**Hand-over after the visit: remote-controlled tracked slope mower, petrol-electric, 610 mm cut**

The customer makes groundcare machines and sells them from a catalogue to councils, vineyards and small contractors. Their users now mow road banks and dam faces with a strimmer, on a rope. They want the operator to stand safely at the top and steer by radio. Volume is 300 a year.

What it must do:
- Mow, climb and hold on banks up to 55 degrees, nose up, nose down and across.
- Cover at least 1,000 m² an hour.
- Set the cutting height by radio, from 25 mm or lower to 100 mm or higher.
- Work at 150 m in clear view.
- Stop and hold by itself if the radio is lost or someone hits a stop button on the machine.
- Drive 100 m back to the operator if the engine dies.
- Take a whole 5 litre can of fuel.
- Carry lights for work at dusk.

Limits:
- At most 1,200 long, 1,100 wide and 600 mm high, for small trailers and low vineyard wires.
- At most 210 kg, for the users' loading ramps.
- It must bear its full weight when winched by its front tie-down points.
- 24 V electrics, to suit the chargers users own.
- Blade-tip speed under the 96.5 m/s limit of the mower safety standards.

It works in rain, wet grass and dust, and hits hidden stones. Dealers have ordinary hand tools, so batteries and electrics must come out without stripping the machine.

Factory cost should stay under 3,000 euros, with no more than 10,000 euros of one-off tooling. Processes and suppliers are open.

## Design

### What a 55 degree bank asks

At the 210 kg limit the climb takes 210 × 9.81 × sin 55 = 1,690 N, or 845 N a track. Grip is harder. Tan 55 is 1.43, more than I trust rubber to give by friction, so the tracks need lugs that bite into turf; I choose 18 mm ones. The centre of mass must also lie low and well inside the tracks' length. The area target asks for 1,000 / 0.61 = 1,640 m an hour.

### Cutting between the tracks

A deck ahead of the tracks would leave the wheels simple, but the tracks are 831 mm long and the deck 674 mm. Together they make 1,505 mm, against 1,200 allowed. So the deck hangs between the tracks and the side walls are arched over it. The width follows: 610 of cut, 25 a side for blade gap, skirt and track clearance, and two 150 mm tracks make 960 mm. Tracks of 200 mm would still fit, but they add weight and cost. At an estimated 183 kg the ground pressure is already only 183 × 9.81 / (2 × 150 × 649) = 0.009 N/mm².

The deck fills the front, so batteries, drives and electrics go into a rear box. This pulls the centre of mass back, which I pay for in the check.

### Turning the blades straight from the engine

An electric blade motor would let the rotor stop while the engine runs. But the engine's peak of 14 N m is 4.0 kW at the 2,700 rpm that I expect under load, and the tracks' generator can take some 1.7 of it. I won't lose part of the remaining 2.3 kW in a second generator and a motor, so the crankshaft itself carries the rotor. At 3,000 rpm the tips would run at 0.305 × 314 = 95.8 m/s, less than 1 % under the limit, and the speed rises by more than that when the load comes off. So the governor is set and sealed at 2,900 rpm unloaded, for 0.305 × 304 = 92.6 m/s, at some loss of power.

Rotor, crankshaft and generator have an inertia of about 0.06 kg m² at the crankshaft. With the ignition earthed, an estimated 2 N m of engine drag would take 0.06 × 304 / 2 = 9 s to halt them; walk-behind mowers are allowed 3. So the engine is bought with a spring-applied 8 N m brake on its flywheel, which needs 0.06 × 304 / 8 = 2.3 s. A magnet holds it open only while the ignition is live. It makes the engine dearer.

A belt on 100 and 63 mm pulleys turns a 1,500 W generator at 4,290 rpm under load, where I count on 56 of its 62 A. The track motors take an estimated 68 A together at full rating, so two 12 V, 24 Ah batteries fill the gap. They are lead-acid because of the price aim.

The rotor is a 6 mm S355 bar with two swinging blades of 4 mm wear steel. Each blade pulls about 0.21 kg × 0.24 m × 304² = 4.7 kN. A blade that meets a stone folds back. Rubber flaps close the deck's front.

### Pulling and holding each track

Each motor gives 700 W at 2,000 rpm, or 3.3 N m. A 30:1 worm reducer at 73 % makes that 72 N m. The nine-tooth sprocket has a pitch radius of 86 mm, so the pull is 840 N. At 183 kg the climb needs 735 N, and the rest is for rolling drag; beyond that the drive uses its 144 N m peak. Speed is 9 × 60 mm × 67 rpm, or 2.2 km/h.

An in-line planetary motor would waste less power. But only 123 mm lies between the battery rail and the box side, and the motor alone is 148 mm long. The worm lets it stand upright.

I don't trust a 30:1 worm to lock. A spring-applied 3 N m brake on each motor holds 90 N m at the sprocket, where 63 is needed, and a lever frees it for towing.

A 6205 bearing sits 32.5 mm inboard of the sprocket's middle. At peak the pull is 1,680 N, so the 25 mm C45 shaft bends under 55 N m, or 36 MPa. The torque adds 47 MPa of shear, about 90 MPa in all. With only the reducer to carry it, the overhang would be 121 mm.

### Keeping the tracks on and straight

Three 100 mm PA6 rollers and a 152 mm idler a side run on sealed bearings. Their rims straddle the track's guide horns. They are turned from cast nylon, because moulds would eat the tooling money. The idler slides 34 mm back to slacken the track for fitting.

The wheels sit in a beam folded from 3 mm sheet, on two tube outriggers. A skid turn can push the idler sideways with 500 N, 302 mm ahead of the front outrigger: 151 N m. A 5 mm gusset at the beam's rear takes that yaw into the wall.

### Lifting engine and deck as one

With a fixed engine, the rotor would need a sliding shaft, or a belt with a moving tensioner. I let engine, generator and deck rise together on four 135 mm cranks. A 45 degree swing gives 102 mm, for a cut of 18 to 120 mm.

The group weighs about 40 kg, so with the arms level it asks 40 × 9.81 × 0.135 = 53 N m. Two 1,500 N actuators give 143 N m on their shortest arm of 47.7 mm. Their screws lock when unpowered.

When the arms are level they line up with the deck, which then can't steer the front pair. Tie rods on a second arm, nearly square to the first, keep all four in step.

### Sheet, tube and bar instead of moulds

At 300 a year, 10,000 euros of tooling is 33 euros a machine in the first year. Pressed covers are out. Covers and box are laser-cut and folded, so they have flat facets, straight bends and open corners. Walls, beams and brackets are S235, cut and welded; shafts, hubs and pins are turned. Only the fuel tank needs a mould, a cheap rotational one, and the flaps a steel-rule die. Engine, generator, gear motors, tracks, actuators, batteries, drivers and lamps are bought.

### Wires, hoses and a stop that works unpowered

Battery leads are 25 mm², the drivers' 16 mm² and the motors' 6 mm². They stay in the box. Leads to the deck leave through glands and hang in loops for its stroke; the tank's fuel hose hangs loose too. A weighted pickup follows the fuel on a slope, and a pulse pump lifts it to the carburettor.

The stop button feeds the brakes and every relay coil. When it opens, the brakes close, the drives lose power and the ignition is earthed, which also closes the flywheel's brake. The control board's program does the same when no valid radio message has come for half a second, in which the mower drives 0.3 m. The antenna stands outside, on the box's rear slope.

### Building and opening it

The welded chassis gets its wheels, box and drives first. Engine, deck and linkage are joined on a bench, lifted in from below and pinned to the walls. Tracks go on with the idlers back, then tank, covers and guard frame. For service, the lid comes off with two latches and two screws, the rear hatch opens the electronics shelf, and the batteries slide out through a door below.

### Check against the brief

- Slope, nose up: **missed**. The centre of mass is estimated at 82 mm behind the origin and 238 mm up, with the rear roller 384 mm back: atan(302/238) = 52 degrees, 51 with a full tank. Lithium batteries 9 kg lighter would gain about one degree, at a higher price. With this 31-link track, a roller farther back would take its length from the idler. A longer track would cure it within the length limit, at more mass and more scrub in turns. The model doesn't have it yet, and it must come before release, with the rear roller, the sprocket and its drive farther back, so that the track keeps its wrap on the teeth, and the idler farther forward, by what the shifted drive, a full tank, a jolt and a sudden stop at 55 degrees turn out to need.
- Slope, nose down: to be tested; it tips at atan(347/238), just over 55 degrees, so there is no margin until the idler moves forward as above. Across: met for tipping, at 63 degrees.
- Grip and the engine's power for mowing uphill at 55 degrees: to be tested. Its oil supply and carburettor at that tilt: not shown. Splash-oiled engines with a float bowl are seldom rated for it, so the maker must confirm 55 degrees in every direction, or I need another engine before release. Pull and brakes: met by calculation.
- Area: met on straight runs, 1,300 m² an hour without overlap. Overlap and turns may take 300 of that, which is to be timed on a bank.
- Cutting height: met, 18 to 120 mm on hard ground, and still up to 102 with the lugs fully sunk. The operator judges it by eye, as the lift reports no position.
- Radio range, stopping and lights: to be tested. There is no blade clutch, so the blades turn whenever the engine runs, and their run-down under the flywheel's brake, 2.3 s by calculation, needs timing against the mower standards.
- Return of 100 m: met by calculation; under 3 minutes at 68 A uses about 3 of 24 Ah.
- Fuel: met, over 6 litres.
- Size: met, 1,056 × 960 × 519 mm.
- Mass: met. The budget is 171 kg and my sum of the pieces is nearer 183; to be weighed.
- Winching: met by calculation; at 183 kg each eye takes 900 N, which bends the 14 × 5 mm bar ahead of its 42 mm slot at 900 × 42 / 4 / 163 = 58 MPa, where S235 yields at 235.
- 24 V: met. Tip speed: met by calculation, 92.6 m/s at 2,900 rpm unloaded. The limit lies at 96.5 / 0.305 = 316 rad/s, or 3,020 rpm; whether the governor stays under it when the load comes off suddenly is to be tested.
- Rain, dust and stones: to be tested. The box isn't sealed; its fan blows filtered air in, which leaves by the gaps.
- Service with hand tools: met. The battery clamp's screws are turned from under the floor, 133 mm above the ground, so a ramp helps. Battery blocks 2 mm over size won't go in.
- Cost and tooling: not costed. Folded sheet, turned nylon, lead-acid batteries and catalogue drives serve them, but only suppliers' prices for parts, steelwork, the tank's mould and the flaps' die can settle both, and I need those before release.

design.py (build123d, millimetres) builds the pieces and their assembly, and ends with product, the parts list, where each made piece names the folder of its shop programs. Its other words: bodies: what moves as one, the first standing still; joins: how the copies of a body hold; joints: a tree, each at 0 in the pose drawn; stops: copies that meet at the end of a range; loops: pins that close a linkage; couples: gears, screws, belts and cables; rolls: how it runs on the floor; cables: drawn only; order: each copy with the way it comes from, and how far; show: about six seconds of the product at work; along: threaded on before the wire is fixed; yearly: how many are made in a year; spec: the ratings, loads, sizes and flows of such a product; drives: what moves each axis; tools: tool points with their payload. Part 1 of 4:

FILE: design.py
"""Remote-controlled tracked slope mower, 610 mm cut, petrol-electric. +x is the front, -y its right side."""
import math

from build123d import *


SIDES = (-1, 1)  # right, left
X, Y, Z = (1, 0, 0), (0, 1, 0), (0, 0, 1)
BACK, DOWN = (-1, 0, 0), (0, 0, -1)
CUT = Mode.SUBTRACT
PITCH = {3: 0.5, 4: 0.7, 5: 0.8, 6: 1.0, 8: 1.25, 10: 1.5, 12: 1.75}
CLEAR = {3: 3.4, 4: 4.5, 5: 5.5, 6: 6.6, 8: 9, 10: 11, 12: 13}
FLATS = {4: 7, 5: 8, 6: 10, 8: 13, 10: 16, 12: 18}
HEX_HEAD = {6: 4, 8: 5.3, 10: 6.4, 12: 7.5}
NUT_HIGH = {4: 3.2, 6: 5.2, 8: 6.8, 10: 8.4}
LOCK_HIGH = {4: 5, 6: 7, 8: 9.2, 10: 11.4}
CLINCH = {4: (5.4, 7.9, 2), 6: (8.7, 11, 4)}  # self-clinching nuts: hole, body, height
CLINCH_HOLE, SMALL_CLINCH_HOLE = CLINCH[6][0], CLINCH[4][0]
RIVET_NUT = (9, 12, 7)  # M6: hole, length when set, thread
WASHER = {6: (6.4, 12, 1.6), 8: (8.4, 16, 1.6), 10: (10.5, 20, 2), 12: (13, 24, 2.5)}


def polar(r, angle, about=(0, 0)):
    return about[0] + r * math.cos(math.radians(angle)), about[1] + r * math.sin(math.radians(angle))


# Rubber track 150 x 60 x 31
TRACK_Y, TRACK_W, LINK, LINKS = 405, 150, 60, 31
LUG_H, CARCASS, CORD = 18, 10, 7  # the steel cords lie 7 outside the running face
RUN_Z = LUG_H + CARCASS
LUG = [(-22, 66), (-11, 66), (-10, 56), (0, 46), (17, 46), (17, 33), (9, 31), (8, 18), (-6, 18), (-6, 33), (-16, 44), (-23, 57)]  # a lug's tip: along and across the track
FIRST_LINK, SIPES = 34, (-14, -2, 10)
BAR_H, HORN_H, HORN_IN, HORN_OUT = 11, 22, 11, 24  # drive bars and guide horns
BAR_TIP, FLANK, POCKET = 14, 17, (16, 6)  # a bar's tip and flank angle; the pockets between the bars take the sprocket's teeth

# Running gear
SPROCKET_AT, TEETH, SPROCKET_T = (-309, 210), 9, 12
SPROCKET_R = TEETH * LINK / (2 * math.pi) - CORD
TOOTH_H, TOOTH_PLAY = 15.5, 4
ROLLER_D, ROLLER_W, ROLLER_XS = 100, 105, (-384, -127, 72)
IDLER_D, IDLER_W, IDLER_X = 152, 95, 265
ROLLER_Z, IDLER_Z = RUN_Z + ROLLER_D / 2, RUN_Z + IDLER_D / 2
GROOVE_W, ROLLER_WAIST, IDLER_WAIST = 56, 46, 96  # the guide horns pass 5 clear of the waists
ROLLER_BEARING, IDLER_BEARING = (17, 24.4, 40, 12), (20, 28.6, 47, 14)  # 6203, 6204: bore, inner ring, outside, width
SEAT_ROOM = 0.4  # the bearings are pressed in flush; the room under them lets the nylon swell lengthwise
SPACER_L, AXLE_PLAY = 3.3, 0.2  # the bolts draw the beam's cheeks onto the axles
BEAM_W, BEAM_T, BEAM_TOP, BEAM_LOW = 118, 3, 135, 63
BEAM_IN = BEAM_W - 2 * BEAM_T
BEAM_BRIDGE, BEAM_WEB, BEAM_HOLE = (-388, -348), (-281, 158), (36, 75)
SLOT_X, SLOT_L = 247, 76
FORK_T, FORK_H, FORK_BACK, FORK_TAB, FORK_SLANT, FORK_APRON = 5, 40, 132, 60, 45, 56
STOP_X, STOP_T, TENSION_Z, TENSION_L = 75, 12, 150, 80  # the idler can be set 13 forward, and 34 back to let the track's horns over its rim
OUTRIGGER_XS, OUTRIGGER, OUTRIGGER_END = (-205, -37), (25, 40, 3), 440
OUTRIGGER_Z, SILL_L = BEAM_TOP + OUTRIGGER[1] / 2, OUTRIGGER_XS[1] - OUTRIGGER_XS[0] - OUTRIGGER[0]
GUSSET_T, GUSSET_REAR, GUSSET_LAP = 5, -372, 20

# Chassis
WALL_Y, WALL_T, WALL_TOP, WALL_LOW, WALL_REAR, WALL_FRONT, FLANGE_Y = 305, 4, 305, 130, -208, 470, 265
INNER_Y = WALL_Y - WALL_T
FOOT_Y = 284
ARCH = (0, 281, 196)  # the deck rises through the wall
PLOUGH_EYE, WALL_PORTS, PORT_D = (475, 162), ((48, 286), (395, 286)), 16
TRAY_T, TRAY_Z, TRAY_REAR, TRAY_TOP = 3, 136, -388, 266
CROSS_TUBE = (30, 3)
CROSS_X, CROSS_Z = WALL_FRONT - CROSS_TUBE[0] / 2, WALL_TOP - CROSS_TUBE[0] / 2
NOSE_BOLT_Y, APRON_BOLT_Y = 260, 150
BOX_SIDE_T, SHIM_T = 3, 1.5  # the box goes between the walls with room to spare; shims of 1 to 2 fill it
BOX_Y = INNER_Y - SHIM_T
BOX_IN = BOX_Y - BOX_SIDE_T

# Worm gear motor, size 50: 25 H7 hollow shaft, 70 spigot, 4 x M8 on 85
GEAR_Y, GEAR_HALF, GEAR_HUB, GEAR_CENTRES, GEAR_RATIO, GEAR_SPIGOT, GEAR_PCD = 238, 43, 46, 50, 30, 70, 85
GEAR_BOLTS = [polar(GEAR_PCD / 2, 45 + 90 * k) for k in range(4)]
RING_D, RING_L = 110, BOX_IN - GEAR_Y - GEAR_HALF
SHAFT_D, SHAFT_COLLAR, SHAFT_PLAY = 25, 32, 0.03
SPROCKET_BEARING, BEARING_Y = (SHAFT_D, 34, 52, 15), 365  # 6205, close beside the sprocket: it takes the track's pull
HOUSING_D, HOUSING_BORE, HOUSING_FLANGE, HOUSING_PILOT = 68, 44, 10, 56
HUB_L, HUB_D, HUB_COLLAR, HUB_NOSE = 47, 45, 55, 3
SHAFT_IN, HUB_IN = GEAR_Y - GEAR_HUB + 1, BEARING_Y + SPROCKET_BEARING[3]
SHAFT_L = HUB_IN + HUB_L - 1 - SHAFT_IN
KEY, KEY_DEPTH, KEYWAY_TO = (8, 7, 36), 4, 15.8  # DIN 6885 A for a 25 shaft
SHAFT_KEYS = (GEAR_Y - SHAFT_IN, TRACK_Y - SHAFT_IN)
END_WASHER = (36, 4)
BRAKE_D, BRAKE_H = 84, 30

# Deck lift: two pairs of parallel cranks, drawn fully raised
PIVOT_XS, PIVOT_Z, CUT_HIGH, CUT_LOW = (-40, 222), 245, 120, 18
ARM_L, ARM_UP = 135, 12
ARM = polar(ARM_L, ARM_UP)
SWING = ARM_UP - math.degrees(math.asin((ARM[1] - CUT_HIGH + CUT_LOW) / ARM_L))
TIE, LEVER = polar(46, 100), polar(82.5, 86.5)  # for an actuator of 155 between eyes and 50 stroke
CRANK_Y, CRANK_T, LIFT_TUBE = 247, 6, (30, 4)
PIN_D, BUSH, BUSH_GRIP = 20, (23, 16.5, 30, 1.5), 0.08  # flanged polymer bush: seat, length, flange
PIVOT_PAD, FRONT_HUB_L, REAR_PIN_L, END_PLAY = (70, 6), 72, 24, 0.6
PIN_HEAD, PIN_FLATS = 9, 24  # a spanner holds each pin while its screw is driven
PAD_Y = INNER_Y - PIVOT_PAD[1]
TUBE_END = PAD_Y - PIN_HEAD - BUSH[3] - END_PLAY
HUB_END, FRONT_PIN_L = PAD_Y - BUSH[3] - END_PLAY / 2, FRONT_HUB_L + 2 * BUSH[3] + END_PLAY
LINK_BUSH = (14, CRANK_T + 1, 22, 3)  # outside, length, flange
LUG_Y = CRANK_Y - CRANK_T - 0.5
BALL_W, ROD_END_L, TIE_ROD_L = 12, 36, 220  # rod ends SI 8
TIE_Y = CRANK_Y + CRANK_T / 2 + WASHER[8][2] + BALL_W / 2
ANCHOR, ACTUATOR_Y, EYE_W, EYE_D = (-182, 278), 205, 20, 12.2
ANCHOR_TUBE, ANCHOR_BOSS = (20, 40, 3), (16, 3.5)
SLEEVE_D, SLEEVE_L = EYE_D - 0.1, EYE_W + 1  # the bolt clamps the sleeve, and the actuator's eye turns on it
FORK_Y = (SLEEVE_L + CRANK_T) / 2
FORK_OUT = FORK_Y + CRANK_T / 2
LEVER_PIN = (PIVOT_XS[0] + LEVER[0], PIVOT_Z + LEVER[1])
ACTUATOR_L = math.dist(ANCHOR, LEVER_PIN)
STROKE = math.dist(ANCHOR, polar(math.hypot(*LEVER), math.degrees(math.atan2(LEVER[1], LEVER[0])) - SWING, (PIVOT_XS[0], PIVOT_Z))) - ACTUATOR_L

# Deck, about the crankshaft on its top face
ROTOR_X, DECK_Z, DECK_T, CUT_D = 150, 190, 3, 610
DECK_R = CUT_D / 2 + 10 + DECK_T
BOW_X, MOUTH = 356, (322, 255)
SKIRT_H = 77
FLAP_BOW, FLAP_STEP, FLAP_GAP = 962, 7.5, 41  # the flaps follow the bow: radius, angle of each, and room to the blade circle
FLAP_BAR_H, FLAP, FLAPS, FLAP_Z = 42, (124, 72, 4), 4, -20  # 35 hang free, so that a flap folded right back stays clear of the blade
FLAP_ANGLES = [(k - (FLAPS - 1) / 2) * FLAP_STEP for k in range(FLAPS)]
FLAP_CENTRE = (CUT_D / 2 + FLAP_GAP - FLAP_BOW, 0)
FLAP_HOLES, FLAP_RIM, FLAP_R = (-35, 35), 12, 4
ENGINE_BOLTS = [polar(101.5, a) for a in (60, 180, 300)]  # the 203 bolt circle of vertical-shaft engines
GENERATOR_X, GENERATOR_EARS, GENERATOR_SHAFT, GENERATOR_R = -265, 80, 15, 50  # it passes 7 behind the lift tube
BELT_SETTING = (-12, 4)  # the generator's slots: back to tension the belt, forward to slacken it
GUARD_T, GUARD_HALF, GUARD_LOW, GUARD_SCREWS = 2, 60, -35, [(x, s * 76) for x in (-215, -75) for s in SIDES]  # 10 over the blade bolts
GUARD_ENDS, GUARD_RIMS = (-308, 64), (69, 88)
BELT_Z, BELT_H, PULLEY_DS, VEE, VEE_ANGLES = -19, 8, (104, 67), (9.7, 11), (38, 34)  # SPZ pulleys 100 and 63 to DIN 2211: the groove's top and depth, and its angle on each
BLADE_T, BLADE_W, BLADE_PIVOT, BLADE_Z = 4, 50, 190, CUT_HIGH - DECK_Z
BLADE_SWING = [-159.5, 121.5]  # a blade swings back on a stone until its wing meets the carrier
EDGE_L, EDGE_ANGLE, WING_L, WING_H, WING_ANGLE = 80, 25, 60, 26, 30
BLADE_BUSH, SUNK_HEAD = (18, BLADE_T + 0.5, 32, 5), 22.4  # its flange takes an ISO 10642 M10 head, 5 above the skirt's edge
CARRIER_T, CARRIER_Z, CARRIER_SCREWS = 6, BLADE_Z + BLADE_BUSH[1], 23
BLADE_HUB_Z, BLADE_HUB_D, SHOULDER_Z, PULLEY_L = CARRIER_Z + CARRIER_T, 64, -10, 18
GENERATOR_SHOULDER, PULLEY_RECESS = -7, (26, 7)
SMALL_KEY, SMALL_KEYWAY_TO = (5, 5, 12), 9.8  # DIN 6885 A for a 15 shaft

# Rear box, lid and covers
BOX_T, COVER_T = 2, 1.5
BOX_FRONT, BOX_REAR, BOX_TOP = WALL_REAR - TRAY_T, -490, 479
BOX_LINE = [(-392, TRAY_Z), (BOX_REAR, 256), (BOX_REAR, 402), (-416, BOX_TOP)]
BOX_BOLTS = ((-234, 222), (-234, 160), (-364, 152))
SIDE_HOLES, EARTH_AT = ((-361, 369), (-428, 319), (-312, 407)), (-345, 342)
GLAND_AT, GLAND_D = [(-250, 320), (250, 320), (-95, 338), (95, 338), (-135, 338), (135, 338), (-62, 338)], 16
HATCH_Z, HATCH_LAP, HATCH_WINDOW = (260, 398), 21, (268, 276, 384)
DOOR_OPENING, DOOR_Y, DOOR_TOP, FLOOR_LAP = (176, 284), 205, 290, -372  # the batteries slide out to the rear
DOOR_SCREWS = [(u, s * 192) for u in (30, 125) for s in SIDES]
HATCH_SCREWS = [(s * 283, z) for s in SIDES for z in (285, 375)]
FAN_AT, FAN, FAN_HOLES, STOP_AT = (-215, 330), 80, 71.5, (0, 360)
VENT, VENT_H, VENT_FOOT = 88, 12, 2.5
PANEL_AT = 40  # the switches' line, up the slope
PANEL = {"antenna": (265, 6.6), "main switch": (150, 22.5), "charge socket": (0, 22.5), "voltmeter": (-113, 22.5)}  # y and hole
LID_FRONT, LID_SKIRT, LID_TAIL, LID_SCREW_Y = -205, 34, 32, 60
NAMEPLATE, NAMEPLATE_X, NAMEPLATE_SCREWS = (110, 290, 1.5), -316, [(x, y) for x in (-46, 46) for y in (-136, 136)]
LATCH_AT, LATCH_PIVOT, LATCH_ARM, LATCH_LOOP, LATCH_OPEN = (-250, 388), (20, 14), 25, 56, 62
LATCH_DRAW = 0.8  # what the shut latch springs its loop and catch
TANK_COVER = [(BOX_FRONT, 445), (BOX_FRONT, 475), (33, 460), (80, WALL_TOP + COVER_T), (124, WALL_TOP + COVER_T)]
TANK_COVER_Y, TANK_COVER_SCREWS, TANK_COVER_FOOT = BOX_Y + 1, [(s * 150, 458) for s in SIDES], 102
WELL_Y, WELL_REAR, WELL_FRONT, LEG_Y = 150, 15, 283, 236
NOSE_T, NOSE_DROP = 2, 40
APRON_X = WALL_FRONT + NOSE_T + COVER_T
FRONT_COVER = [(148, WALL_TOP + COVER_T), (184, WALL_TOP + COVER_T), (221, 430), (388, 430), (APRON_X, 401), (APRON_X, 275)]
FRONT_COVER_Y, FRONT_COVER_FOOT, APRON_Y = 311, 163, 200
LAMP_AT, LAMP_Y, LAMP_L, LAMP_FEET, LAMP_UP = 52, 174, 156, 103, 23

# Fuel tank and its cradle
CRADLE_T, CRADLE_Z, CRADLE_X, CRADLE_REAR, CRADLE_BOLTS = 3, 348, (-97, 42), -175, (-81, 26)
TANK_REAR, TANK_FRONT, TANK_Y, TANK_H, TANK_HOLLOW, TANK_R, TANK_WALL = -185, 13, 192, 98, 700, 12, 3.5
FILLER, NECK_D, NECK_TOP, GAUGE, OUTLET = (-14, 138), 48, 500, (-64, 138), (-45, 0)
FILLER_SLOT = ((-30, 143), 104, 64)
STRAP_XS, STRAP_W, STRAP_BOLT_Y, STRAP_SUNK = (-145, -105), 20, 212, 4  # the straps lie in grooves of the tank

# Guard frame
RAIL, RAIL_Y, RAIL_R, RAIL_APEX = (30, 2), 356, 1700, (-95, 519)
RAIL_ENDS = (-476, 436)
RAIL_CENTRE = (RAIL_APEX[0], RAIL_APEX[1] - RAIL_R)
BAR, BAR_XS, BAR_L = (25, 2), (-208, 316), 2 * RAIL_Y - RAIL[0]
BRACKET_T, BRACKET_H, EYE = 5, 74, (38, 42, 9)
FRONT_BRACKET_Z, REAR_BRACKET_Z, FRONT_TIP, REAR_TIP = 242, 374, 522, -534
FRONT_BRACKET_BOLT, REAR_BRACKET_BOLT, BRACKET_BOLTS = 456, -428, (-24, 24)

# Electrics
BATTERY, BATTERY_X, CLAMP_BOLTS = (166, 175, 125), -304.5, (-22, 45)
BATTERY_ROOM = 0.8  # on each side, to the clamp's M6 screws and to the rail: the blocks come up to 1 over their size
BATTERY_Y = (BATTERY[0] + 6) / 2 + BATTERY_ROOM
BATTERY_RAIL, BATTERY_RAIL_Y = (140, 3, 25), BATTERY_Y + BATTERY[0] / 2 + BATTERY_ROOM
SHELF_Z, SHELF_Y, SHELF_LIP, SHELF_BOLT_Y = 294, 174, 28, 120
SHELF_BOLT_Z = SHELF_Z + 16
DRIVER, DRIVER_AT, DRIVER_HOLES = (150, 97, 48), (-322, 122), [(x, y) for x in (-69, 69) for y in (-30, 30)]
BOARD, BOARD_X, BOARD_UP, BOARD_HOLES = (150, 124, 1.6), -322, 8, [(x, y) for x in (-70, 14, 70) for y in (-57, 57)] + [(-45, 0), (48, 0)]
UNIT_X, UNIT_HOLES = -440, (-26, 26)
UNIT_YS = {"Fuse block": -132, "Contactor": -60, "Control fuse": -10, "Starter solenoid": 38, "Receiver": 94, "Minus bar": 148}
BOARD_PLUGS = {"supply": (-56, -50), "stop": (-62, -22), "contactor": (-62, 0), "starter": (-62, 22), "receiver": (-52, 50), "fan": (-32, -50), "right driver": (-6, -50), "left driver": (-6, 50),
               "right lift": (63, -36), "left lift": (63, 36), "lamps": (63, 12), "ignition": (63, -12), "right brake": (32, -54), "left brake": (32, 54)}


def at(point, z=Z, x=None):
    """A place whose z axis points along z."""
    return Location(Plane(point, x or (Y if abs(z[0]) > 0.99 else Vector(X) - Vector(z).normalized() * Vector(z).normalized().X), z))


def outward(x, y, z, way=1):
    """A place on each side, with z pointing outward (or inward)."""
    return [at((x, s * y, z), (0, s * way, 0)) for s in SIDES]


def outline(points):
    """A face through (u, v) corners; a third number rounds that corner."""
    ends, edges = [], []
    for before, here, after in zip(points[-1:] + points, points, points[1:] + points[:1]):
        p, r = Vector(*here[:2]), here[2] if len(here) > 2 else 0
        a, b = (Vector(*before[:2]) - p).normalized(), (Vector(*after[:2]) - p).normalized()
        half = math.acos(max(-1, min(1, a.dot(b)))) / 2
        reach = r / math.tan(half)
        ends.append((p + a * reach, p + (a + b).normalized() * (r / math.sin(half) - r) if r else None, p + b * reach))
    for (start, middle, end), (following, _, _) in zip(ends, ends[1:] + ends[:1]):
        if middle is not None:
            edges.append(Edge.make_three_point_arc(start, middle, end))
        if (following - end).length > 1e-6:
            edges.append(Edge.make_line(end, following))
    return Face(Wire(edges))


def beside(points, gap, closed=False):
    """The line that runs gap to the left of the given one."""
    line = [Vector(*p[:2]) for p in points]
    lefts = [Vector(Z).cross(b - a).normalized() for a, b in zip(line, line[1:] + line[:closed])]
    pairs = zip(lefts[-1:] + lefts, lefts) if closed else zip(lefts[:1] + lefts, lefts + lefts[-1:])
    return [tuple(p + (a + b) * (gap / (1 + a.dot(b))))[:2] for p, (a, b) in zip(line, pairs)]


def strip(points, t, r=None):
    """The section of a folded sheet: the points run along one face, and the metal lies to their right."""
    r, far = r or t, beside(points, -t)
    near_side, far_side = [points[0]], [far[0]]
    for a, b, c, q in zip(points, points[1:], points[2:], far[1:]):
        right = (b[0] - a[0]) * (c[1] - b[1]) < (b[1] - a[1]) * (c[0] - b[0])
        near_side.append((*b[:2], b[2] if len(b) > 2 else r + t * right))
        far_side.append((*q, near_side[-1][2] + (-t if right else t)))
    return outline(near_side + [points[-1], far[-1]] + far_side[::-1])


def facet(p, q):
    """The plane of a sheet that runs from p to q in side view: u along it, v across the machine."""
    along = Vector(q[0] - p[0], 0, q[1] - p[1]).normalized()
    return Plane((p[0], 0, p[1]), along, along.cross(Vector(Y)))


def oblong(u, v, length, width, r):
    return outline([(u + a * length / 2, v + b * width / 2, r) for a, b in ((-1, -1), (1, -1), (1, 1), (-1, 1))])


def hull(*circles):
    """The face inside a band drawn clockwise round circles (u, v, r)."""
    turns = wraps(circles)
    edges = []
    for (c, start, end), (d, following, _) in zip(turns, turns[1:] + turns[:1]):
        edges.append(Edge.make_three_point_arc(*[polar(c[2], a, c) for a in (start, (start + end) / 2, end)]))
        edges.append(Edge.make_line(polar(c[2], end, c), polar(d[2], following, d)))
    return Face(Wire(edges))


def wraps(circles):
    """Each circle, with the angles at which the band meets and leaves it."""
    leaves = [math.degrees(math.atan2(b[1] - a[1], b[0] - a[0]) + math.acos((a[2] - b[2]) / math.dist(a[:2], b[:2]))) for a, b in zip(circles, circles[1:] + circles[:1])]
    return [(c, end + (start - end) % 360, end) for c, start, end in zip(circles, leaves[-1:] + leaves, leaves)]


def slab(face, y0, y1, mode=Mode.ADD):
    """Extrudes a side view (x, z) from y0 to y1."""
    extrude(Plane.XZ.offset(-y0) * face, y1 - y0, dir=Y, mode=mode)


def length_of(face, x0, x1, mode=Mode.ADD):
    """Extrudes an end view (y, z) from x0 to x1."""
    extrude(Plane.YZ.offset(x0) * face, x1 - x0, dir=X, mode=mode)


def layer(face, z0, z1, mode=Mode.ADD, plane=Plane.XY):
    """Extrudes a plan from z0 to z1."""
    extrude(plane.offset(z0) * face, z1 - z0, dir=plane.z_dir, mode=mode)


def block(x0, x1, y0, y1, z0, z1, mode=Mode.ADD):
    with Locations(((x0 + x1) / 2, (y0 + y1) / 2, (z0 + z1) / 2)):
        Box(abs(x1 - x0), abs(y1 - y0), abs(z1 - z0), mode=mode)


def rods(starts, axis, d, length, mode=Mode.ADD):
    with Locations(*[at(p, axis) for p in starts]):
        Cylinder(d / 2, length, align=(Align.CENTER, Align.CENTER, Align.MIN), mode=mode)


def holes(places, axis, d, reach=8):
    """Through holes in sheet."""
    with Locations(*[at(p, axis) for p in places]):
        Cylinder(d / 2, 2 * reach, mode=CUT)


def turned(profile, mode=Mode.ADD, place=Location()):
    """Revolves (r, z) corners about z."""
    revolve(place * (Plane.XZ * outline(profile)), Axis.Z.located(place), mode=mode)


def drilled_depth(m, depth):
    return depth + 4 * PITCH[m]


def tapped(place, m, depth):
    """A blind tapped hole below the place, with the drill's run-on and point."""
    r, end = (m - PITCH[m]) / 2, drilled_depth(m, depth)
    turned([(0, 0), (m / 2, 0), (m / 2, -depth), (r, -depth), (r, -end), (0, -end - r * math.tan(math.radians(20)))], CUT, place)


def hexagon(flats):
    return outline([polar(flats / math.sqrt(3), 60 * k) for k in range(6)])


def box_section(w, h, wall):
    """Cold-formed tube."""
    return Face(oblong(0, 0, w, h, 1.5 * wall).outer_wire(), [oblong(0, 0, w - 2 * wall, h - 2 * wall, 0.5 * wall).outer_wire()])


def chamfered(r, z0, z1, c=0.5):
    """One round step of a profile, broken at both ends."""
    return [(r - c, z0), (r, z0 + c), (r, z1 - c), (r - c, z1)]


def mirrored(half):
    """A profile that is the same on both sides of z = 0, from its upper half."""
    return [(r, -z) for r, z in half[::-1]] + half


BELLY, SLOPE, LAMP_FACE, TANK_TOP = facet(*BOX_LINE[:2]), facet(*BOX_LINE[2:]), facet(*FRONT_COVER[3:5]), facet(*TANK_COVER[1:3])
SLOPE_L = math.dist(*BOX_LINE[2:])
LID_SCREW_AT = SLOPE_L - 20


def on(plane, u, v, up=0):
    return tuple(plane.from_local_coords((u, v, up)))


# ---------------------------------------------------------------- chassis weldment

COVER_FEET = (TANK_COVER_FOOT, FRONT_COVER_FOOT)


def make_right_wall():
    top, (sx, sz), (ex, ez) = WALL_TOP - 2 * WALL_T, SPROCKET_AT, PLOUGH_EYE
    face = -WALL_Y
    with BuildPart() as wall:
        slab(outline([(WALL_REAR, top), (WALL_FRONT - 32, top), (WALL_FRONT - 32, top - 4), (WALL_FRONT, top - 4), (WALL_FRONT, ez + 20, 5), (ex + 14, ez + 12, 12), (ex + 14, ez - 11, 14),
                      (410, WALL_LOW, 40), (ARCH[1] + 14, WALL_LOW, 8), (ARCH[1] - 4, ARCH[2], 8), (ARCH[0] + 14, ARCH[2], 25), (ARCH[0] - 4, WALL_LOW, 8),
                      (sx - 72, WALL_LOW, 15), (sx - 72, sz + 64, 55), (sx + 42, sz + 64, 40), (WALL_REAR, sz + 30, 5)]), face, -INNER_Y)
        length_of(strip([(face, top - 10), (face, WALL_TOP), (-FLANGE_Y, WALL_TOP)], WALL_T), WALL_REAR, WALL_FRONT - 32)
        holes([(sx, face, sz)], Y, HOUSING_PILOT + 1)
        holes([(x, face, z) for x, z in [(sx + u, sz + v) for u, v in GEAR_BOLTS] + [*BOX_BOLTS, ANCHOR] + [(FRONT_BRACKET_BOLT, FRONT_BRACKET_Z + v) for v in BRACKET_BOLTS]], Y, CLEAR[8], 5)
        holes([(x, face, z) for x, z in [(x, PIVOT_Z) for x in PIVOT_XS] + [PLOUGH_EYE, (401, 198)]], Y, CLEAR[12])
        holes([(x, face, z) for x, z in WALL_PORTS], Y, PORT_D)
        holes([(167, face, 246)], Y, CLEAR[6])
        holes([(x, -FOOT_Y, WALL_TOP) for x in CRADLE_BOLTS], Z, CLEAR[8])
        holes([(x, -FOOT_Y, WALL_TOP) for x in COVER_FEET], Z, CLINCH_HOLE)
    return wall.part


def make_left_wall():
    with BuildPart() as wall:
        add(mirror(make_right_wall(), Plane.XZ, mode=Mode.PRIVATE))
    return wall.part


def make_tray():  # bulkhead and battery floor
    with BuildPart() as tray:
        slab(strip([(TRAY_REAR, TRAY_Z), (BOX_FRONT, TRAY_Z), (BOX_FRONT, TRAY_TOP)], TRAY_T), -INNER_Y, INNER_Y)
        holes([(-240, s * 240, TRAY_Z) for s in SIDES], Z, 10)  # drains
        holes([(BATTERY_X + x, 0, TRAY_Z) for x in CLAMP_BOLTS], Z, CLEAR[6])
    return tray.part


CROSS_HOLES = [((0, s * NOSE_BOLT_Y, CROSS_TUBE[0] / 2), DOWN) for s in SIDES] + [((CROSS_TUBE[0] / 2, s * APRON_BOLT_Y, 0), BACK) for s in SIDES]


def make_cross_tube():
    with BuildPart() as tube:
        slab(box_section(CROSS_TUBE[0], *CROSS_TUBE), -INNER_Y, INNER_Y)
        for place, way in CROSS_HOLES:
            holes([place], way, RIVET_NUT[0])
    return tube.part


def make_sill():  # takes the front outrigger's twist back to the tray
    with BuildPart() as tube:
        length_of(box_section(CROSS_TUBE[0], *CROSS_TUBE), 0, SILL_L)
    return tube.part


def make_pivot_pad():  # stiffens the wall under a lift pin
    return make_tube((PIVOT_PAD[0], (PIVOT_PAD[0] - CLEAR[12]) / 2), PIVOT_PAD[1])


def make_outrigger():
    length, h = OUTRIGGER_END - WALL_Y, OUTRIGGER[1]
    with BuildPart() as tube:
        slab(box_section(*OUTRIGGER), 0, length + h / 2)
        length_of(outline([(length + h, -h), (length + h, h), (length - h, h)]), -h, h, CUT)
    return tube.part


def make_gusset():  # ties the track beam to the wall in the plane of the tray's floor, and so takes the track's yaw in a skid turn
    front, out = OUTRIGGER_XS[0] - OUTRIGGER[0] / 2, TRACK_Y - BEAM_W / 2 + GUSSET_LAP - WALL_Y
    with BuildPart() as gusset:
        layer(outline([(GUSSET_REAR, 0), (front, 0), (front, out), (GUSSET_REAR, out, 8)]), -GUSSET_T / 2, GUSSET_T / 2)
    return gusset.part


def make_battery_rail():  # three of them box the batteries in, clear of the drive shafts' ends
    length, t, high = BATTERY_RAIL
    with BuildPart() as rail:
        block(-length / 2, length / 2, -t / 2, t / 2, 0, high)
    return rail.part


def make_track_beam():
    half, edge = BEAM_W / 2, BEAM_TOP - 3 * BEAM_T
    (rear, notch_rear), (notch_front, front) = BEAM_BRIDGE, BEAM_WEB
    top = BEAM_TOP - 2 * BEAM_T
    cheek = outline([(rear, top + BEAM_T), (notch_rear, top + BEAM_T), (notch_rear, edge - 5, 3), (notch_front, edge - 5, 3), (notch_front, top), (front, top), (front, edge), (front + 8, edge), (front + 12, top),
                     (304, top, 27), (304, 72, 27), (150, BEAM_LOW, 200), (-402, BEAM_LOW, 22), (-399, edge, 10), (rear, edge)])
    with BuildPart() as beam:
        length_of(strip([(-half, edge), (-half, BEAM_TOP), (half, BEAM_TOP), (half, edge)], BEAM_T), *BEAM_WEB)
        slab(cheek, -half, -BEAM_IN / 2)
        slab(cheek, BEAM_IN / 2, half)
        holes([(x, 0, ROLLER_Z) for x in ROLLER_XS], Y, CLEAR[10], BEAM_W)
        holes([(BEAM_HOLE[0], 0, BEAM_HOLE[1])], Y, 8, BEAM_W)
        slab(oblong(SLOT_X, IDLER_Z, SLOT_L, CLEAR[12], CLEAR[12] / 2), -half, half, CUT)
        layer(oblong(notch_front, 0, 44, GROOVE_W, 6), BEAM_TOP - BEAM_T, BEAM_TOP, CUT)  # for the sprocket
        layer(oblong(front, 0, 2 * (front - STOP_X - STOP_T - 10), FORK_TAB + 2, 3), BEAM_TOP - BEAM_T, BEAM_TOP, CUT)  # for the fork's tab
    return beam.part


def make_beam_bridge():  # ties the beam's cheeks behind the sprocket
    with BuildPart() as bridge:
        block(*BEAM_BRIDGE, -BEAM_W / 2, BEAM_W / 2, BEAM_TOP - BEAM_T, BEAM_TOP)
        layer(oblong(BEAM_BRIDGE[1], 0, 16, 2 * SPROCKET_T, 4), BEAM_TOP - BEAM_T, BEAM_TOP, CUT)  # for the sprocket
    return bridge.part


def make_tension_plate():  # stands on the beam, where a spanner reaches its bolt
    half, foot = BEAM_IN / 2 - 6, BEAM_TOP - TENSION_Z
    with BuildPart() as plate:
        length_of(outline([(-half, foot), (half, foot), (half, foot + 6, 4), (16, 15, 12), (-16, 15, 12), (-half, foot + 6, 4)]), 0, STOP_T)
        holes([(0, 0, 0)], X, 10, STOP_T)
    return plate.part


def make_anchor_tube():  # carries both actuators from wall to wall
    with BuildPart() as tube:
        slab(box_section(*ANCHOR_TUBE), -INNER_Y, INNER_Y)
    return tube.part


def make_anchor_lug():  # sits on the anchor tube's top and front
    rear, top = WALL_REAR - ANCHOR[0], TRAY_TOP - ANCHOR[1]
    front, foot = rear + ANCHOR_TUBE[0], top - ANCHOR_TUBE[1] + 5
    with BuildPart() as lug:
        slab(outline([(rear + 4, top), (front, top), (front, foot), (front + 8, foot), (15, -8, 10), (15, 15, 14), (-14, 15, 12), (rear + 4, top + 8)]), -CRANK_T / 2, CRANK_T / 2)
        holes([(0, 0, 0)], Y, 8.4)
    return lug.part


ANCHOR_BOSS_L = INNER_Y - ACTUATOR_Y - FORK_OUT


def make_tube(size, length):
    with BuildPart() as tube:
        with BuildSketch():
            Circle(size[0] / 2)
            Circle(size[0] / 2 - size[1], mode=CUT)
        extrude(amount=length)
    return tube.part


def make_anchor_boss():  # spaces the outer lug from the wall
    return make_tube(ANCHOR_BOSS, ANCHOR_BOSS_L)


# ---------------------------------------------------------------- running gear

def wheel_profile(d, w, waist, bearing):
    """Outside and bore of a two-rimmed wheel, with a bearing seat at each end."""
    seat, floor = (bearing[2] - 0.1) / 2, w / 2 - bearing[3] - SEAT_ROOM
    return (mirrored([(waist / 2, GROOVE_W / 2), (d / 2 - 2, GROOVE_W / 2), (d / 2, GROOVE_W / 2 + 2), (d / 2, w / 2 - 2), (d / 2 - 2, w / 2)]),
            mirrored([(bearing[2] / 2 - 3, floor), (seat, floor), (seat, w / 2 - 1), (seat + 0.5, w / 2)]))


def axle_profile(w, bearing):
    r, end, shoulder = bearing[0] / 2, w / 2 + SPACER_L, w / 2 - bearing[3]
    return mirrored([(r + 2.5, shoulder), (r, shoulder), (r, end - 0.8), (r - 0.5, end)])


def ring_profile(d, bore, length, c=0.3):
    return chamfered(d / 2, 0, length, c), [(bore / 2 + c, 0), (bore / 2, c), (bore / 2, length - c), (bore / 2 + c, length)]


def collar_profile(sizes, bore):
    """A bush with its flange below z = 0."""
    d, length, flange, t = sizes
    return chamfered(flange / 2, -t, 0, 0.3)[:3] + [(flange / 2, 0), (d / 2, 0), (d / 2, length - 0.3), (d / 2 - 0.3, length)], [(bore / 2, -t), (bore / 2, length)]


def make_round(profile):
    with BuildPart() as piece:
        turned(profile[0] + profile[1][::-1])
    return piece.part


def shaft(profile):
    turned([(0, profile[0][1])] + profile + [(0, profile[-1][1])])


ROLLER_PROFILE, IDLER_PROFILE = wheel_profile(ROLLER_D, ROLLER_W, ROLLER_WAIST, ROLLER_BEARING), wheel_profile(IDLER_D, IDLER_W, IDLER_WAIST, IDLER_BEARING)
ROLLER_AXLE, IDLER_AXLE, AXLE_THREAD = axle_profile(ROLLER_W, ROLLER_BEARING), axle_profile(IDLER_W, IDLER_BEARING), 22
ROLLER_SPACER, IDLER_SPACER = (ring_profile(b[0] + 6, b[0] + 0.2, SPACER_L) for b in (ROLLER_BEARING, IDLER_BEARING))


def make_roller():
    return make_round(ROLLER_PROFILE)


def make_idler():
    return make_round(IDLER_PROFILE)


def make_axle(profile, m):
    with BuildPart() as axle:
        shaft(profile)
        tapped(at((0, 0, profile[-1][1])), m, AXLE_THREAD)
        tapped(at((0, 0, profile[0][1]), DOWN), m, AXLE_THREAD)
    return axle.part


def make_roller_axle():
    return make_axle(ROLLER_AXLE, 10)


def make_idler_axle():
    return make_axle(IDLER_AXLE, 12)


def make_roller_spacer():
    return make_round(ROLLER_SPACER)


def make_idler_spacer():
    return make_round(IDLER_SPACER)


FORK_HALF = BEAM_IN / 2 - AXLE_PLAY
FORK_KNEE = (FORK_T - FORK_BACK, BEAM_TOP - 1 - IDLER_Z)  # the fold of the fork's back, on its front face


def make_fork_back():  # the tension bolt pushes its tab, its shoulders slide under the beam's web, and its slanted apron clears the front roller
    half, shoulder, top = FORK_HALF - 1, BEAM_TOP - BEAM_T - IDLER_Z - 0.5, TENSION_Z - IDLER_Z + 12
    neck, foot = (FORK_KNEE[1] - shoulder) / math.sin(math.radians(FORK_SLANT)), polar(FORK_APRON, -FORK_SLANT, FORK_KNEE)
    with BuildPart() as back:
        slab(strip([(FORK_KNEE[0], top), FORK_KNEE, foot], FORK_T), -FORK_TAB / 2, FORK_TAB / 2)
        fillet(back.edges().filter_by(Axis.X).group_by(Axis.Z)[-1], 10)
        layer(outline([(neck, -half, 5), (FORK_APRON, -half), (FORK_APRON, half), (neck, half, 5)]), -FORK_T, 0, plane=facet(FORK_KNEE, foot))
    return back.part


def make_fork_leg():
    half = FORK_H / 2
    rear = [(FORK_KNEE[0] + (FORK_KNEE[1] - z) / math.tan(math.radians(FORK_SLANT)), z) for z in (half, -half)]
    with BuildPart() as leg:
        slab(outline(rear + [(half, -half, 12), (half, half, 12)]), -FORK_T / 2, FORK_T / 2)
        holes([(0, 0, 0)], Y, CLEAR[12])
    return leg.part


def flank(half, rise):
    """Half the width of a drive bar or tooth gap, that far from its narrow end."""
    return half + rise * math.tan(math.radians(FLANK))


def make_sprocket():  # the track's drive bars lie between its teeth, flank on flank
    root, step, gap = SPROCKET_R - BAR_H, 360 / TEETH, (BAR_TIP + TOOTH_PLAY) / 2
    corners = []
    for k in range(TEETH):
        for u, v, r in ((root + TOOTH_H, -flank(gap, TOOTH_H), 2.5), (root, -gap, 2), (root, gap, 2), (root + TOOTH_H, flank(gap, TOOTH_H), 2.5)):
            corners.append((*polar(math.hypot(u, v), k * step + math.degrees(math.atan2(v, u))), r))
    with BuildPart() as sprocket:
        layer(outline(corners), -SPROCKET_T / 2, SPROCKET_T / 2)
        holes([(0, 0, 0)], Z, HUB_D + 0.3)
        holes([(*polar(49, (k + 0.5) * step), 0) for k in range(TEETH)], Z, 16)
    return sprocket.part


HUB_STEP = TRACK_Y - SPROCKET_T / 2 - HUB_IN
SPROCKET_HUB = ([(SPROCKET_BEARING[1] / 2, 0), (SPROCKET_BEARING[1] / 2 + HUB_NOSE, HUB_NOSE)] + chamfered(HUB_COLLAR / 2, HUB_NOSE, 0)[:2] + [(HUB_COLLAR / 2, HUB_STEP), (HUB_D / 2, HUB_STEP)] + chamfered(HUB_D / 2, 0, HUB_L)[2:],
                ring_profile(HUB_D, SHAFT_D, HUB_L, 0.8)[1])  # its nose clamps the bearing's inner ring


def keyway(width, to, z0, z1):
    block(0, to, -width / 2, width / 2, z0, z1, CUT)


def key_seat(key, r, depth, z):
    extrude(Plane((r - depth, 0, z), Z, X) * oblong(0, 0, key[2], key[0], key[0] / 2), depth + 1, dir=X, mode=CUT)


def make_sprocket_hub():
    with BuildPart() as hub:
        add(make_round(SPROCKET_HUB))
        keyway(KEY[0], KEYWAY_TO, 0, HUB_L)
    return hub.part


JOURNAL_R, COLLAR_FROM, COLLAR_TO, SHAFT_THREAD = (SHAFT_D - SHAFT_PLAY) / 2, GEAR_Y + GEAR_HUB - SHAFT_IN, BEARING_Y - SHAFT_IN, 24
DRIVE_SHAFT = (chamfered(JOURNAL_R, 0, 0, 1)[:2] + [(JOURNAL_R, COLLAR_FROM), (SHAFT_COLLAR / 2, COLLAR_FROM), (SHAFT_COLLAR / 2, COLLAR_TO), (SHAFT_D / 2, COLLAR_TO), (SHAFT_D / 2, HUB_IN - SHAFT_IN), (JOURNAL_R, HUB_IN - SHAFT_IN + 1)]
               + chamfered(JOURNAL_R, 0, SHAFT_L, 1)[2:])


def make_drive_shaft():
    with BuildPart() as piece:
        shaft(DRIVE_SHAFT)
        tapped(at((0, 0, SHAFT_L)), 10, SHAFT_THREAD)
        tapped(at((0, 0, 0), DOWN), 10, SHAFT_THREAD)
        for z in SHAFT_KEYS:
            key_seat(KEY, SHAFT_D / 2, KEY_DEPTH, z)
    return piece.part


def make_end_washer():
    return make_tube((END_WASHER[0], (END_WASHER[0] - CLEAR[10]) / 2), END_WASHER[1])


PILOT_R, SPIGOT_R, SPIGOT_FROM = (HOUSING_PILOT - 0.05) / 2, (GEAR_SPIGOT + 0.1) / 2, RING_L - 3
GEAR_RING = (chamfered(RING_D / 2, 0, RING_L), [(HOUSING_PILOT / 2 + 1, 0), (HOUSING_PILOT / 2, 1), (HOUSING_PILOT / 2, SPIGOT_FROM), (SPIGOT_R, SPIGOT_FROM), (SPIGOT_R, RING_L - 0.5), (SPIGOT_R + 0.5, RING_L)])
HOUSING_FOOT, HOUSING_END, SEAT_FROM, SEAT_R = BOX_IN - WALL_Y - 6, HUB_IN - WALL_Y, BEARING_Y - WALL_Y - 1, SPROCKET_BEARING[2] / 2  # the outer ring floats in its H7 seat
HOUSING = (chamfered(PILOT_R, HOUSING_FOOT, 0, 0.8)[:2] + [(PILOT_R, 0), (RING_D / 2, 0), *chamfered(RING_D / 2, 0, HOUSING_FLANGE)[2:], (HOUSING_D / 2 + 1, HOUSING_FLANGE), (HOUSING_D / 2, HOUSING_FLANGE + 1)] + chamfered(HOUSING_D / 2, 0, HOUSING_END, 1)[2:],
           [(HOUSING_BORE / 2, HOUSING_FOOT), (HOUSING_BORE / 2, SEAT_FROM), (SEAT_R, SEAT_FROM), (SEAT_R, HOUSING_END - 0.8), (SEAT_R + 0.5, HOUSING_END)])


def make_bearing_housing():  # z outward from the wall
    with BuildPart() as housing:
        add(make_round(HOUSING))
        holes([(u, v, 0) for u, v in GEAR_BOLTS], Z, CLEAR[8], HOUSING_FLANGE + 1)
    return housing.part


def make_gear_ring():  # lines the reducer's spigot up with the bearing housing's
    with BuildPart() as ring:
        add(make_round(GEAR_RING))
        holes([(u, v, 0) for u, v in GEAR_BOLTS], Z, CLEAR[8], RING_L)
    return ring.part


# ---------------------------------------------------------------- deck lift

def make_crank():
    with BuildPart() as crank:
        slab(hull((0, 0, 24), (*ARM, 15)), -CRANK_T / 2, CRANK_T / 2)
        slab(hull((0, 0, 20), (*TIE, 12)), -CRANK_T / 2, CRANK_T / 2)
        holes([(0, 0, 0)], Y, LIFT_TUBE[0] + 0.3)
        holes([(ARM[0], 0, ARM[1])], Y, 10.3)
        holes([(TIE[0], 0, TIE[1])], Y, 8.2)
    return crank.part


def make_lift_lever():
    with BuildPart() as lever:
        slab(hull((0, 0, 23), (*LEVER, 11)), -CRANK_T / 2, CRANK_T / 2)
        holes([(0, 0, 0)], Y, LIFT_TUBE[0] + 0.3)
        holes([(LEVER[0], 0, LEVER[1])], Y, 8.3)
    return lever.part


def bushed_profile(length):
    """Outside and bore of a tube with a bush's seat at each end."""
    r, seat, end, depth = LIFT_TUBE[0] / 2, BUSH[0] / 2, length / 2, BUSH[1] + 1
    return [(r, -end), (r, end)], mirrored([(r - LIFT_TUBE[1], end - depth), (seat, end - depth), (seat, end - 0.8), (seat + 0.5, end)])


LIFT_TUBE_PROFILE, CRANK_HUB_PROFILE = bushed_profile(2 * TUBE_END), bushed_profile(FRONT_HUB_L)
SLEEVE_PROFILE = chamfered(SLEEVE_D / 2, 0, SLEEVE_L, 0.3), [(4.1, 0), (4.1, SLEEVE_L)]


def make_lift_tube():
    return make_round(LIFT_TUBE_PROFILE)


def make_crank_hub():
    return make_round(CRANK_HUB_PROFILE)


def make_eye_sleeve():
    return make_round(SLEEVE_PROFILE)


PIN_R, PIN_THREAD = (PIN_D - 0.08) / 2, 22
FRONT_PIN = chamfered(BUSH[2] / 2, -FRONT_PIN_L - PIN_HEAD, 0)[:2] + [(BUSH[2] / 2, -FRONT_PIN_L), (PIN_R, -FRONT_PIN_L)] + chamfered(PIN_R, 0, 0, 0.8)[2:]
REAR_PIN = chamfered(PIN_R, -REAR_PIN_L - PIN_HEAD, 0, 0.8)[:2] + [(PIN_R, -PIN_HEAD), (BUSH[2] / 2, -PIN_HEAD)] + chamfered(BUSH[2] / 2, 0, 0)[2:]
FLATS_L = PIN_HEAD - 2  # the bush's flange runs on a full face
LINK_BUSH_PROFILE = collar_profile(LINK_BUSH, 10.2)
BLADE_BUSH_PROFILE = collar_profile(BLADE_BUSH, 10.2)[0], [(SUNK_HEAD / 2, -BLADE_BUSH[3]), (5.1, SUNK_HEAD / 2 - 5.1 - BLADE_BUSH[3]), (5.1, BLADE_BUSH[1])]


def make_pin(profile, flats_from):
    with BuildPart() as pin:
        shaft(profile)
        tapped(Location(), 12, PIN_THREAD)
        for s in SIDES:
            block(-BUSH[2], BUSH[2], s * PIN_FLATS / 2, s * BUSH[2], flats_from, flats_from + FLATS_L, CUT)
    return pin.part


def make_front_pin():
    return make_pin(FRONT_PIN, FRONT_PIN[0][1])


def make_rear_pin():
    return make_pin(REAR_PIN, -FLATS_L)


def make_link_bush():
    return make_round(LINK_BUSH_PROFILE)


# ---------------------------------------------------------------- deck and rotor

SKIRT_ANGLE = math.degrees(math.atan2(MOUTH[1], MOUTH[0]) + math.acos(DECK_R / math.hypot(*MOUTH)))
SKIRT_LEG = math.sqrt(MOUTH[0] ** 2 + MOUTH[1] ** 2 - DECK_R ** 2)


def horseshoe(r):
    """Where a wall of radius r starts, meets its arc, passes the rear, leaves the arc and ends."""
    meets = polar(r, SKIRT_ANGLE)
    ends = polar(SKIRT_LEG, SKIRT_ANGLE - 90, meets)
    return ends, meets, (-r, 0), (meets[0], -meets[1]), (ends[0], -ends[1])


def make_deck_top():
    a, b, rear, c, d = horseshoe(DECK_R)
    setting = BELT_SETTING[1] - BELT_SETTING[0]
    with BuildPart() as top:
        with BuildSketch():
            with BuildLine():
                Line(a, b)
                ThreePointArc(b, rear, c)
                Line(c, d)
                ThreePointArc(d, (BOW_X, 0), a)
            make_face()
            Circle(27, mode=CUT)
            with Locations(*ENGINE_BOLTS):
                Circle(CLEAR[8] / 2, mode=CUT)
            with Locations((GENERATOR_X + sum(BELT_SETTING) / 2, 0)):
                SlotOverall(36 + setting, 36, mode=CUT)
                with Locations(*[(0, s * GENERATOR_EARS) for s in SIDES]):
                    SlotOverall(CLEAR[8] + setting, CLEAR[8], mode=CUT)
            with Locations(*GUARD_SCREWS):
                Circle(CLINCH_HOLE / 2, mode=CUT)
        extrude(amount=-DECK_T)
    return top.part


def make_deck_skirt():
    outer, inner = horseshoe(DECK_R), horseshoe(DECK_R - DECK_T)
    with BuildPart() as skirt:
        with BuildSketch():
            with BuildLine():
                ThreePointArc(*outer[1:4])
                ThreePointArc(*inner[1:4])
                Polyline(outer[1], outer[0], inner[0], inner[1])
                Polyline(outer[3], outer[4], inner[4], inner[3])
            make_face()
        extrude(amount=-SKIRT_H)
    return skirt.part


FLAP_FACETS = [Pos(*FLAP_CENTRE, FLAP_Z) * Rot(0, 0, a) * Pos(FLAP_BOW, 0, 0) for a in FLAP_ANGLES]  # on the bar's front, x outward


def make_flap_bar():
    folds = [polar(FLAP_BOW / math.cos(math.radians(FLAP_STEP / 2)), a + FLAP_STEP / 2, FLAP_CENTRE) for a in FLAP_ANGLES[:-1]]
    end = polar(FLAP[0] + 5.5, FLAP_ANGLES[-1] + 90, folds[-1])
    with BuildPart() as bar:
        layer(strip([end] + folds[::-1] + [(end[0], -end[1])], DECK_T), -FLAP_BAR_H - DECK_T, -DECK_T)
        with Locations(*[p * at((0, y, 0), X) for p in FLAP_FACETS for y in FLAP_HOLES]):
            Cylinder(CLEAR[6] / 2, 4 * DECK_T, mode=CUT)
    return bar.part


def make_flap():
    with BuildPart() as flap:
        length_of(oblong(0, FLAP_RIM - FLAP[1] / 2, *FLAP[:2], FLAP_R), 0, FLAP[2])
        holes([(0, y, 0) for y in FLAP_HOLES], X, CLEAR[6])
    return flap.part


def make_flap_strip():
    with BuildPart() as clamp:
        length_of(oblong(0, 0, FLAP[0], 22, 3), 0, GUARD_T)
        holes([(0, y, 0) for y in FLAP_HOLES], X, CLEAR[6])
    return clamp.part


def make_deck_lug():
    foot = DECK_Z - PIVOT_Z - ARM[1]
    with BuildPart() as lug:
        slab(outline([(-26, foot), (26, foot), (15, 16, 14), (-15, 16, 14)]), -CRANK_T / 2, CRANK_T / 2)
        holes([(0, 0, 0)], Y, LINK_BUSH[0] + 0.3)
    return lug.part

def make_belt_guard():  # shut in front by its own wall and behind by the skirt
    (rear, front), (narrow, wide), top = GUARD_ENDS, GUARD_RIMS, -DECK_T
    inner, floor, flat = GUARD_HALF - GUARD_T, GUARD_LOW + GUARD_T, GUARD_HALF - 2 * GUARD_T
    with BuildPart() as guard:
        length_of(strip([(-wide, top), (-inner, top), (-inner, floor), (inner, floor), (inner, top), (wide, top)], GUARD_T), rear, front)
        for s in SIDES:
            layer(outline([(rear, s * (GUARD_HALF + 3)), (rear + 6, s * narrow), (-232, s * narrow), (-232, s * wide), (rear, s * wide)]), top - GUARD_T, top, CUT)
            block(30, front, s * narrow, s * wide, top - GUARD_T, top, CUT)
        block(front - 3 * GUARD_T, front, -GUARD_HALF, GUARD_HALF, GUARD_LOW, floor + GUARD_T + 1, CUT)
        slab(strip([(front - 10, floor), (front - GUARD_T, floor), (front - GUARD_T, top - 1)], GUARD_T), -flat, flat)
        layer(segment(rear, DECK_T + 1 - DECK_R, flat), GUARD_LOW, floor)
        holes([(0, 0, GUARD_LOW)], Z, BLADE_HUB_D + 6)
        holes([(x, y, top) for x, y in GUARD_SCREWS], Z, CLEAR[6])
    return guard.part


def vee_half(angle, depth):
    """Half the width of an SPZ groove or belt, that far under its top."""
    return VEE[0] / 2 - depth * math.tan(math.radians(angle / 2))


def vee(k, z):
    """The groove of the engine's (0) or the generator's (1) pulley."""
    r, low = PULLEY_DS[k] / 2, vee_half(VEE_ANGLES[k], VEE[1])
    return [(r, z - VEE[0] / 2), (r - VEE[1], z - low), (r - VEE[1], z + low), (r, z + VEE[0] / 2)]


BLADE_HUB_L, HUB_THREAD = SHOULDER_Z - BLADE_HUB_Z, 18
BLADE_HUB = (chamfered(BLADE_HUB_D / 2, 0, 0)[:2] + [(BLADE_HUB_D / 2, BLADE_HUB_L - PULLEY_L), (PULLEY_DS[0] / 2, BLADE_HUB_L - PULLEY_L)] + vee(0, BELT_Z - BLADE_HUB_Z) + chamfered(PULLEY_DS[0] / 2, 0, BLADE_HUB_L)[2:],
             ring_profile(BLADE_HUB_D, SHAFT_D, BLADE_HUB_L, 0.8)[1])
PULLEY_Z = SHOULDER_Z - PULLEY_L
GENERATOR_PULLEY_L = GENERATOR_SHOULDER - PULLEY_Z
PULLEY = (chamfered(PULLEY_DS[1] / 2, 0, 0)[:2] + vee(1, BELT_Z - PULLEY_Z) + chamfered(PULLEY_DS[1] / 2, 0, GENERATOR_PULLEY_L)[2:],
          [(PULLEY_RECESS[0] / 2, 0), (PULLEY_RECESS[0] / 2, PULLEY_RECESS[1]), (GENERATOR_SHAFT / 2, PULLEY_RECESS[1])] + ring_profile(PULLEY_DS[1], GENERATOR_SHAFT, GENERATOR_PULLEY_L, 0.5)[1][2:])


def make_blade_hub():  # with the engine's pulley
    with BuildPart() as hub:
        add(make_round(BLADE_HUB))
        keyway(KEY[0], KEYWAY_TO, 0, BLADE_HUB_L)
        for s in SIDES:
            tapped(at((0, s * CARRIER_SCREWS, 0), DOWN), 8, HUB_THREAD)
    return hub.part


def make_generator_pulley():
    with BuildPart() as pulley:
        add(make_round(PULLEY))
        keyway(SMALL_KEY[0], SMALL_KEYWAY_TO, 0, GENERATOR_PULLEY_L)
    return pulley.part


def make_blade_carrier():
    tip = BLADE_PIVOT + 24
    with BuildPart() as carrier:
        layer(outline([(tip, -23, 22), (tip, 23, 22), (0, 42, 300), (-tip, 23, 22), (-tip, -23, 22), (0, -42, 300)]), 0, CARRIER_T)
        holes([(x, 0, 0) for x in (-BLADE_PIVOT, 0, BLADE_PIVOT)], Z, 10.3)
        holes([(0, s * CARRIER_SCREWS, 0) for s in SIDES], Z, 8.4)
    return carrier.part


BLADE_TIP = math.sqrt((CUT_D / 2) ** 2 - (BLADE_W / 2) ** 2) - BLADE_PIVOT
EDGE_LAND = 0.5


def make_blade():  # turns clockwise from above: its edge is at -y, its wing at +y
    half, root = BLADE_W / 2, BLADE_W / 2 - 18
    run = BLADE_T / math.tan(math.radians(EDGE_ANGLE))
    with BuildPart() as blade:
        layer(outline([(-half, -half, half), (BLADE_TIP, -half), (BLADE_TIP, root), (BLADE_TIP - WING_L, root), (BLADE_TIP - WING_L, root - 5, 3), (BLADE_TIP - WING_L - 8, root - 5, 3), (BLADE_TIP - WING_L - 22, half, 10), (-half, half, half)]), 0, BLADE_T)
        length_of(strip([(root - 2, BLADE_T), (root + 4, BLADE_T), polar(WING_H, WING_ANGLE, (root + 4, BLADE_T))], BLADE_T, 3 * BLADE_T), BLADE_TIP - WING_L, BLADE_TIP - 2)
        holes([(0, 0, 0)], Z, BLADE_BUSH[0] + 0.3)
        length_of(outline([(-half, EDGE_LAND), (run - half, BLADE_T + EDGE_LAND), (-half, BLADE_T + EDGE_LAND)]), BLADE_TIP - EDGE_L, BLADE_TIP, CUT)
    return blade.part


def make_blade_bush():
    return make_round(BLADE_BUSH_PROFILE)


# ---------------------------------------------------------------- rear box

LATCH_SCREWS = [(-6, -22), (6, -22)]


def drive_holes():
    holes([(SPROCKET_AT[0], 0, SPROCKET_AT[1])], Y, HOUSING_PILOT + 1)
    holes([(x, 0, z) for x, z in [(SPROCKET_AT[0] + u, SPROCKET_AT[1] + v) for u, v in GEAR_BOLTS] + [*BOX_BOLTS]], Y, CLEAR[8])


def make_box_shim():
    rear, top = SPROCKET_AT[0] - 68, SPROCKET_AT[1] + 58
    with BuildPart() as shim:
        slab(outline([(rear, TRAY_Z + 4, 6), (BOX_FRONT - 6, TRAY_Z + 4, 6), (BOX_FRONT - 6, top - 25, 6), (SPROCKET_AT[0] + 38, top, 30), (rear, top, 52)]), -SHIM_T / 2, SHIM_T / 2)
        drive_holes()
    return shim.part


def make_box_side():
    with BuildPart() as side:
        slab(outline([(BOX_FRONT, TRAY_Z + 5), (BOX_FRONT - 5, TRAY_Z), BOX_LINE[0], *[(*p, 2 * BOX_T) for p in BOX_LINE[1:]], (BOX_FRONT, BOX_TOP)]), -BOX_SIDE_T / 2, BOX_SIDE_T / 2)
        drive_holes()
        holes([(REAR_BRACKET_BOLT, 0, REAR_BRACKET_Z + v) for v in BRACKET_BOLTS], Y, CLEAR[8])
        holes([(x, 0, z) for x, z in SIDE_HOLES], Y, 11)
        slab(oblong(*EARTH_AT, 34, CLEAR[8], CLEAR[8] / 2), -2, 2, CUT)
        holes([(LATCH_AT[0] + u, 0, LATCH_AT[1] + v) for u, v in LATCH_SCREWS], Y, SMALL_CLINCH_HOLE)
    return side.part


def make_box_back():
    end = SLOPE.from_local_coords((SLOPE_L - 7, 0, 0))
    half, low, high = HATCH_WINDOW
    with BuildPart() as back:
        slab(strip([(FLOOR_LAP, TRAY_Z)] + BOX_LINE[:3] + [(end.X, end.Z)], BOX_T), -BOX_IN, BOX_IN)  # its feet lap the tray
        length_of(oblong(0, (low + high) / 2, 2 * half, high - low, 8), BOX_REAR - 1, BOX_REAR + 3, CUT)
        block(BOX_REAR - 1, FLOOR_LAP, -DOOR_OPENING[0], DOOR_OPENING[0], TRAY_Z, DOOR_OPENING[1], CUT)
        holes([on(BELLY, u, v) for u, v in DOOR_SCREWS], tuple(BELLY.z_dir), CLINCH_HOLE)
        holes([(BOX_REAR, y, z) for y, z in HATCH_SCREWS], X, CLINCH_HOLE)
        for y, d in PANEL.values():
            holes([on(SLOPE, PANEL_AT, y)], tuple(SLOPE.z_dir), d)
        holes([on(SLOPE, LID_SCREW_AT, s * LID_SCREW_Y) for s in SIDES], tuple(SLOPE.z_dir), CLINCH_HOLE)
    return back.part


def make_battery_door():  # its foot laps under the tray, and its tongue goes up behind the hatch
    low = TRAY_Z - TRAY_T - COVER_T
    skin, way = Vector(on(BELLY, 0, 0, COVER_T)), BELLY.x_dir
    heel, knee = skin + way * ((low - skin.Z) / way.Z), skin + way * ((BOX_REAR - skin.X) / way.X)
    with BuildPart() as door:
        slab(strip([(FLOOR_LAP, low), (heel.X, low), (BOX_REAR, knee.Z), (BOX_REAR, DOOR_TOP)], COVER_T), -DOOR_Y, DOOR_Y)
        for s in SIDES:
            layer(oblong((knee - skin).length + 46, s * (DOOR_OPENING[0] + 49.5), 100, 100, 0), -50, 5, CUT, BELLY)
        holes([on(BELLY, u, v) for u, v in DOOR_SCREWS], tuple(BELLY.z_dir), CLEAR[6])
    return door.part


def make_box_front():
    with BuildPart() as front:
        block(BOX_FRONT - BOX_T, BOX_FRONT, -BOX_IN, BOX_IN, TRAY_TOP - 20, BOX_TOP)
        holes([(BOX_FRONT, y, z) for y, z in GLAND_AT], X, GLAND_D + 0.3)
        holes([(BOX_FRONT, y, z) for y, z in TANK_COVER_SCREWS], X, CLEAR[6])
        holes([(BOX_FRONT, s * SHELF_BOLT_Y, SHELF_BOLT_Z) for s in SIDES], X, CLEAR[6])
    return front.part
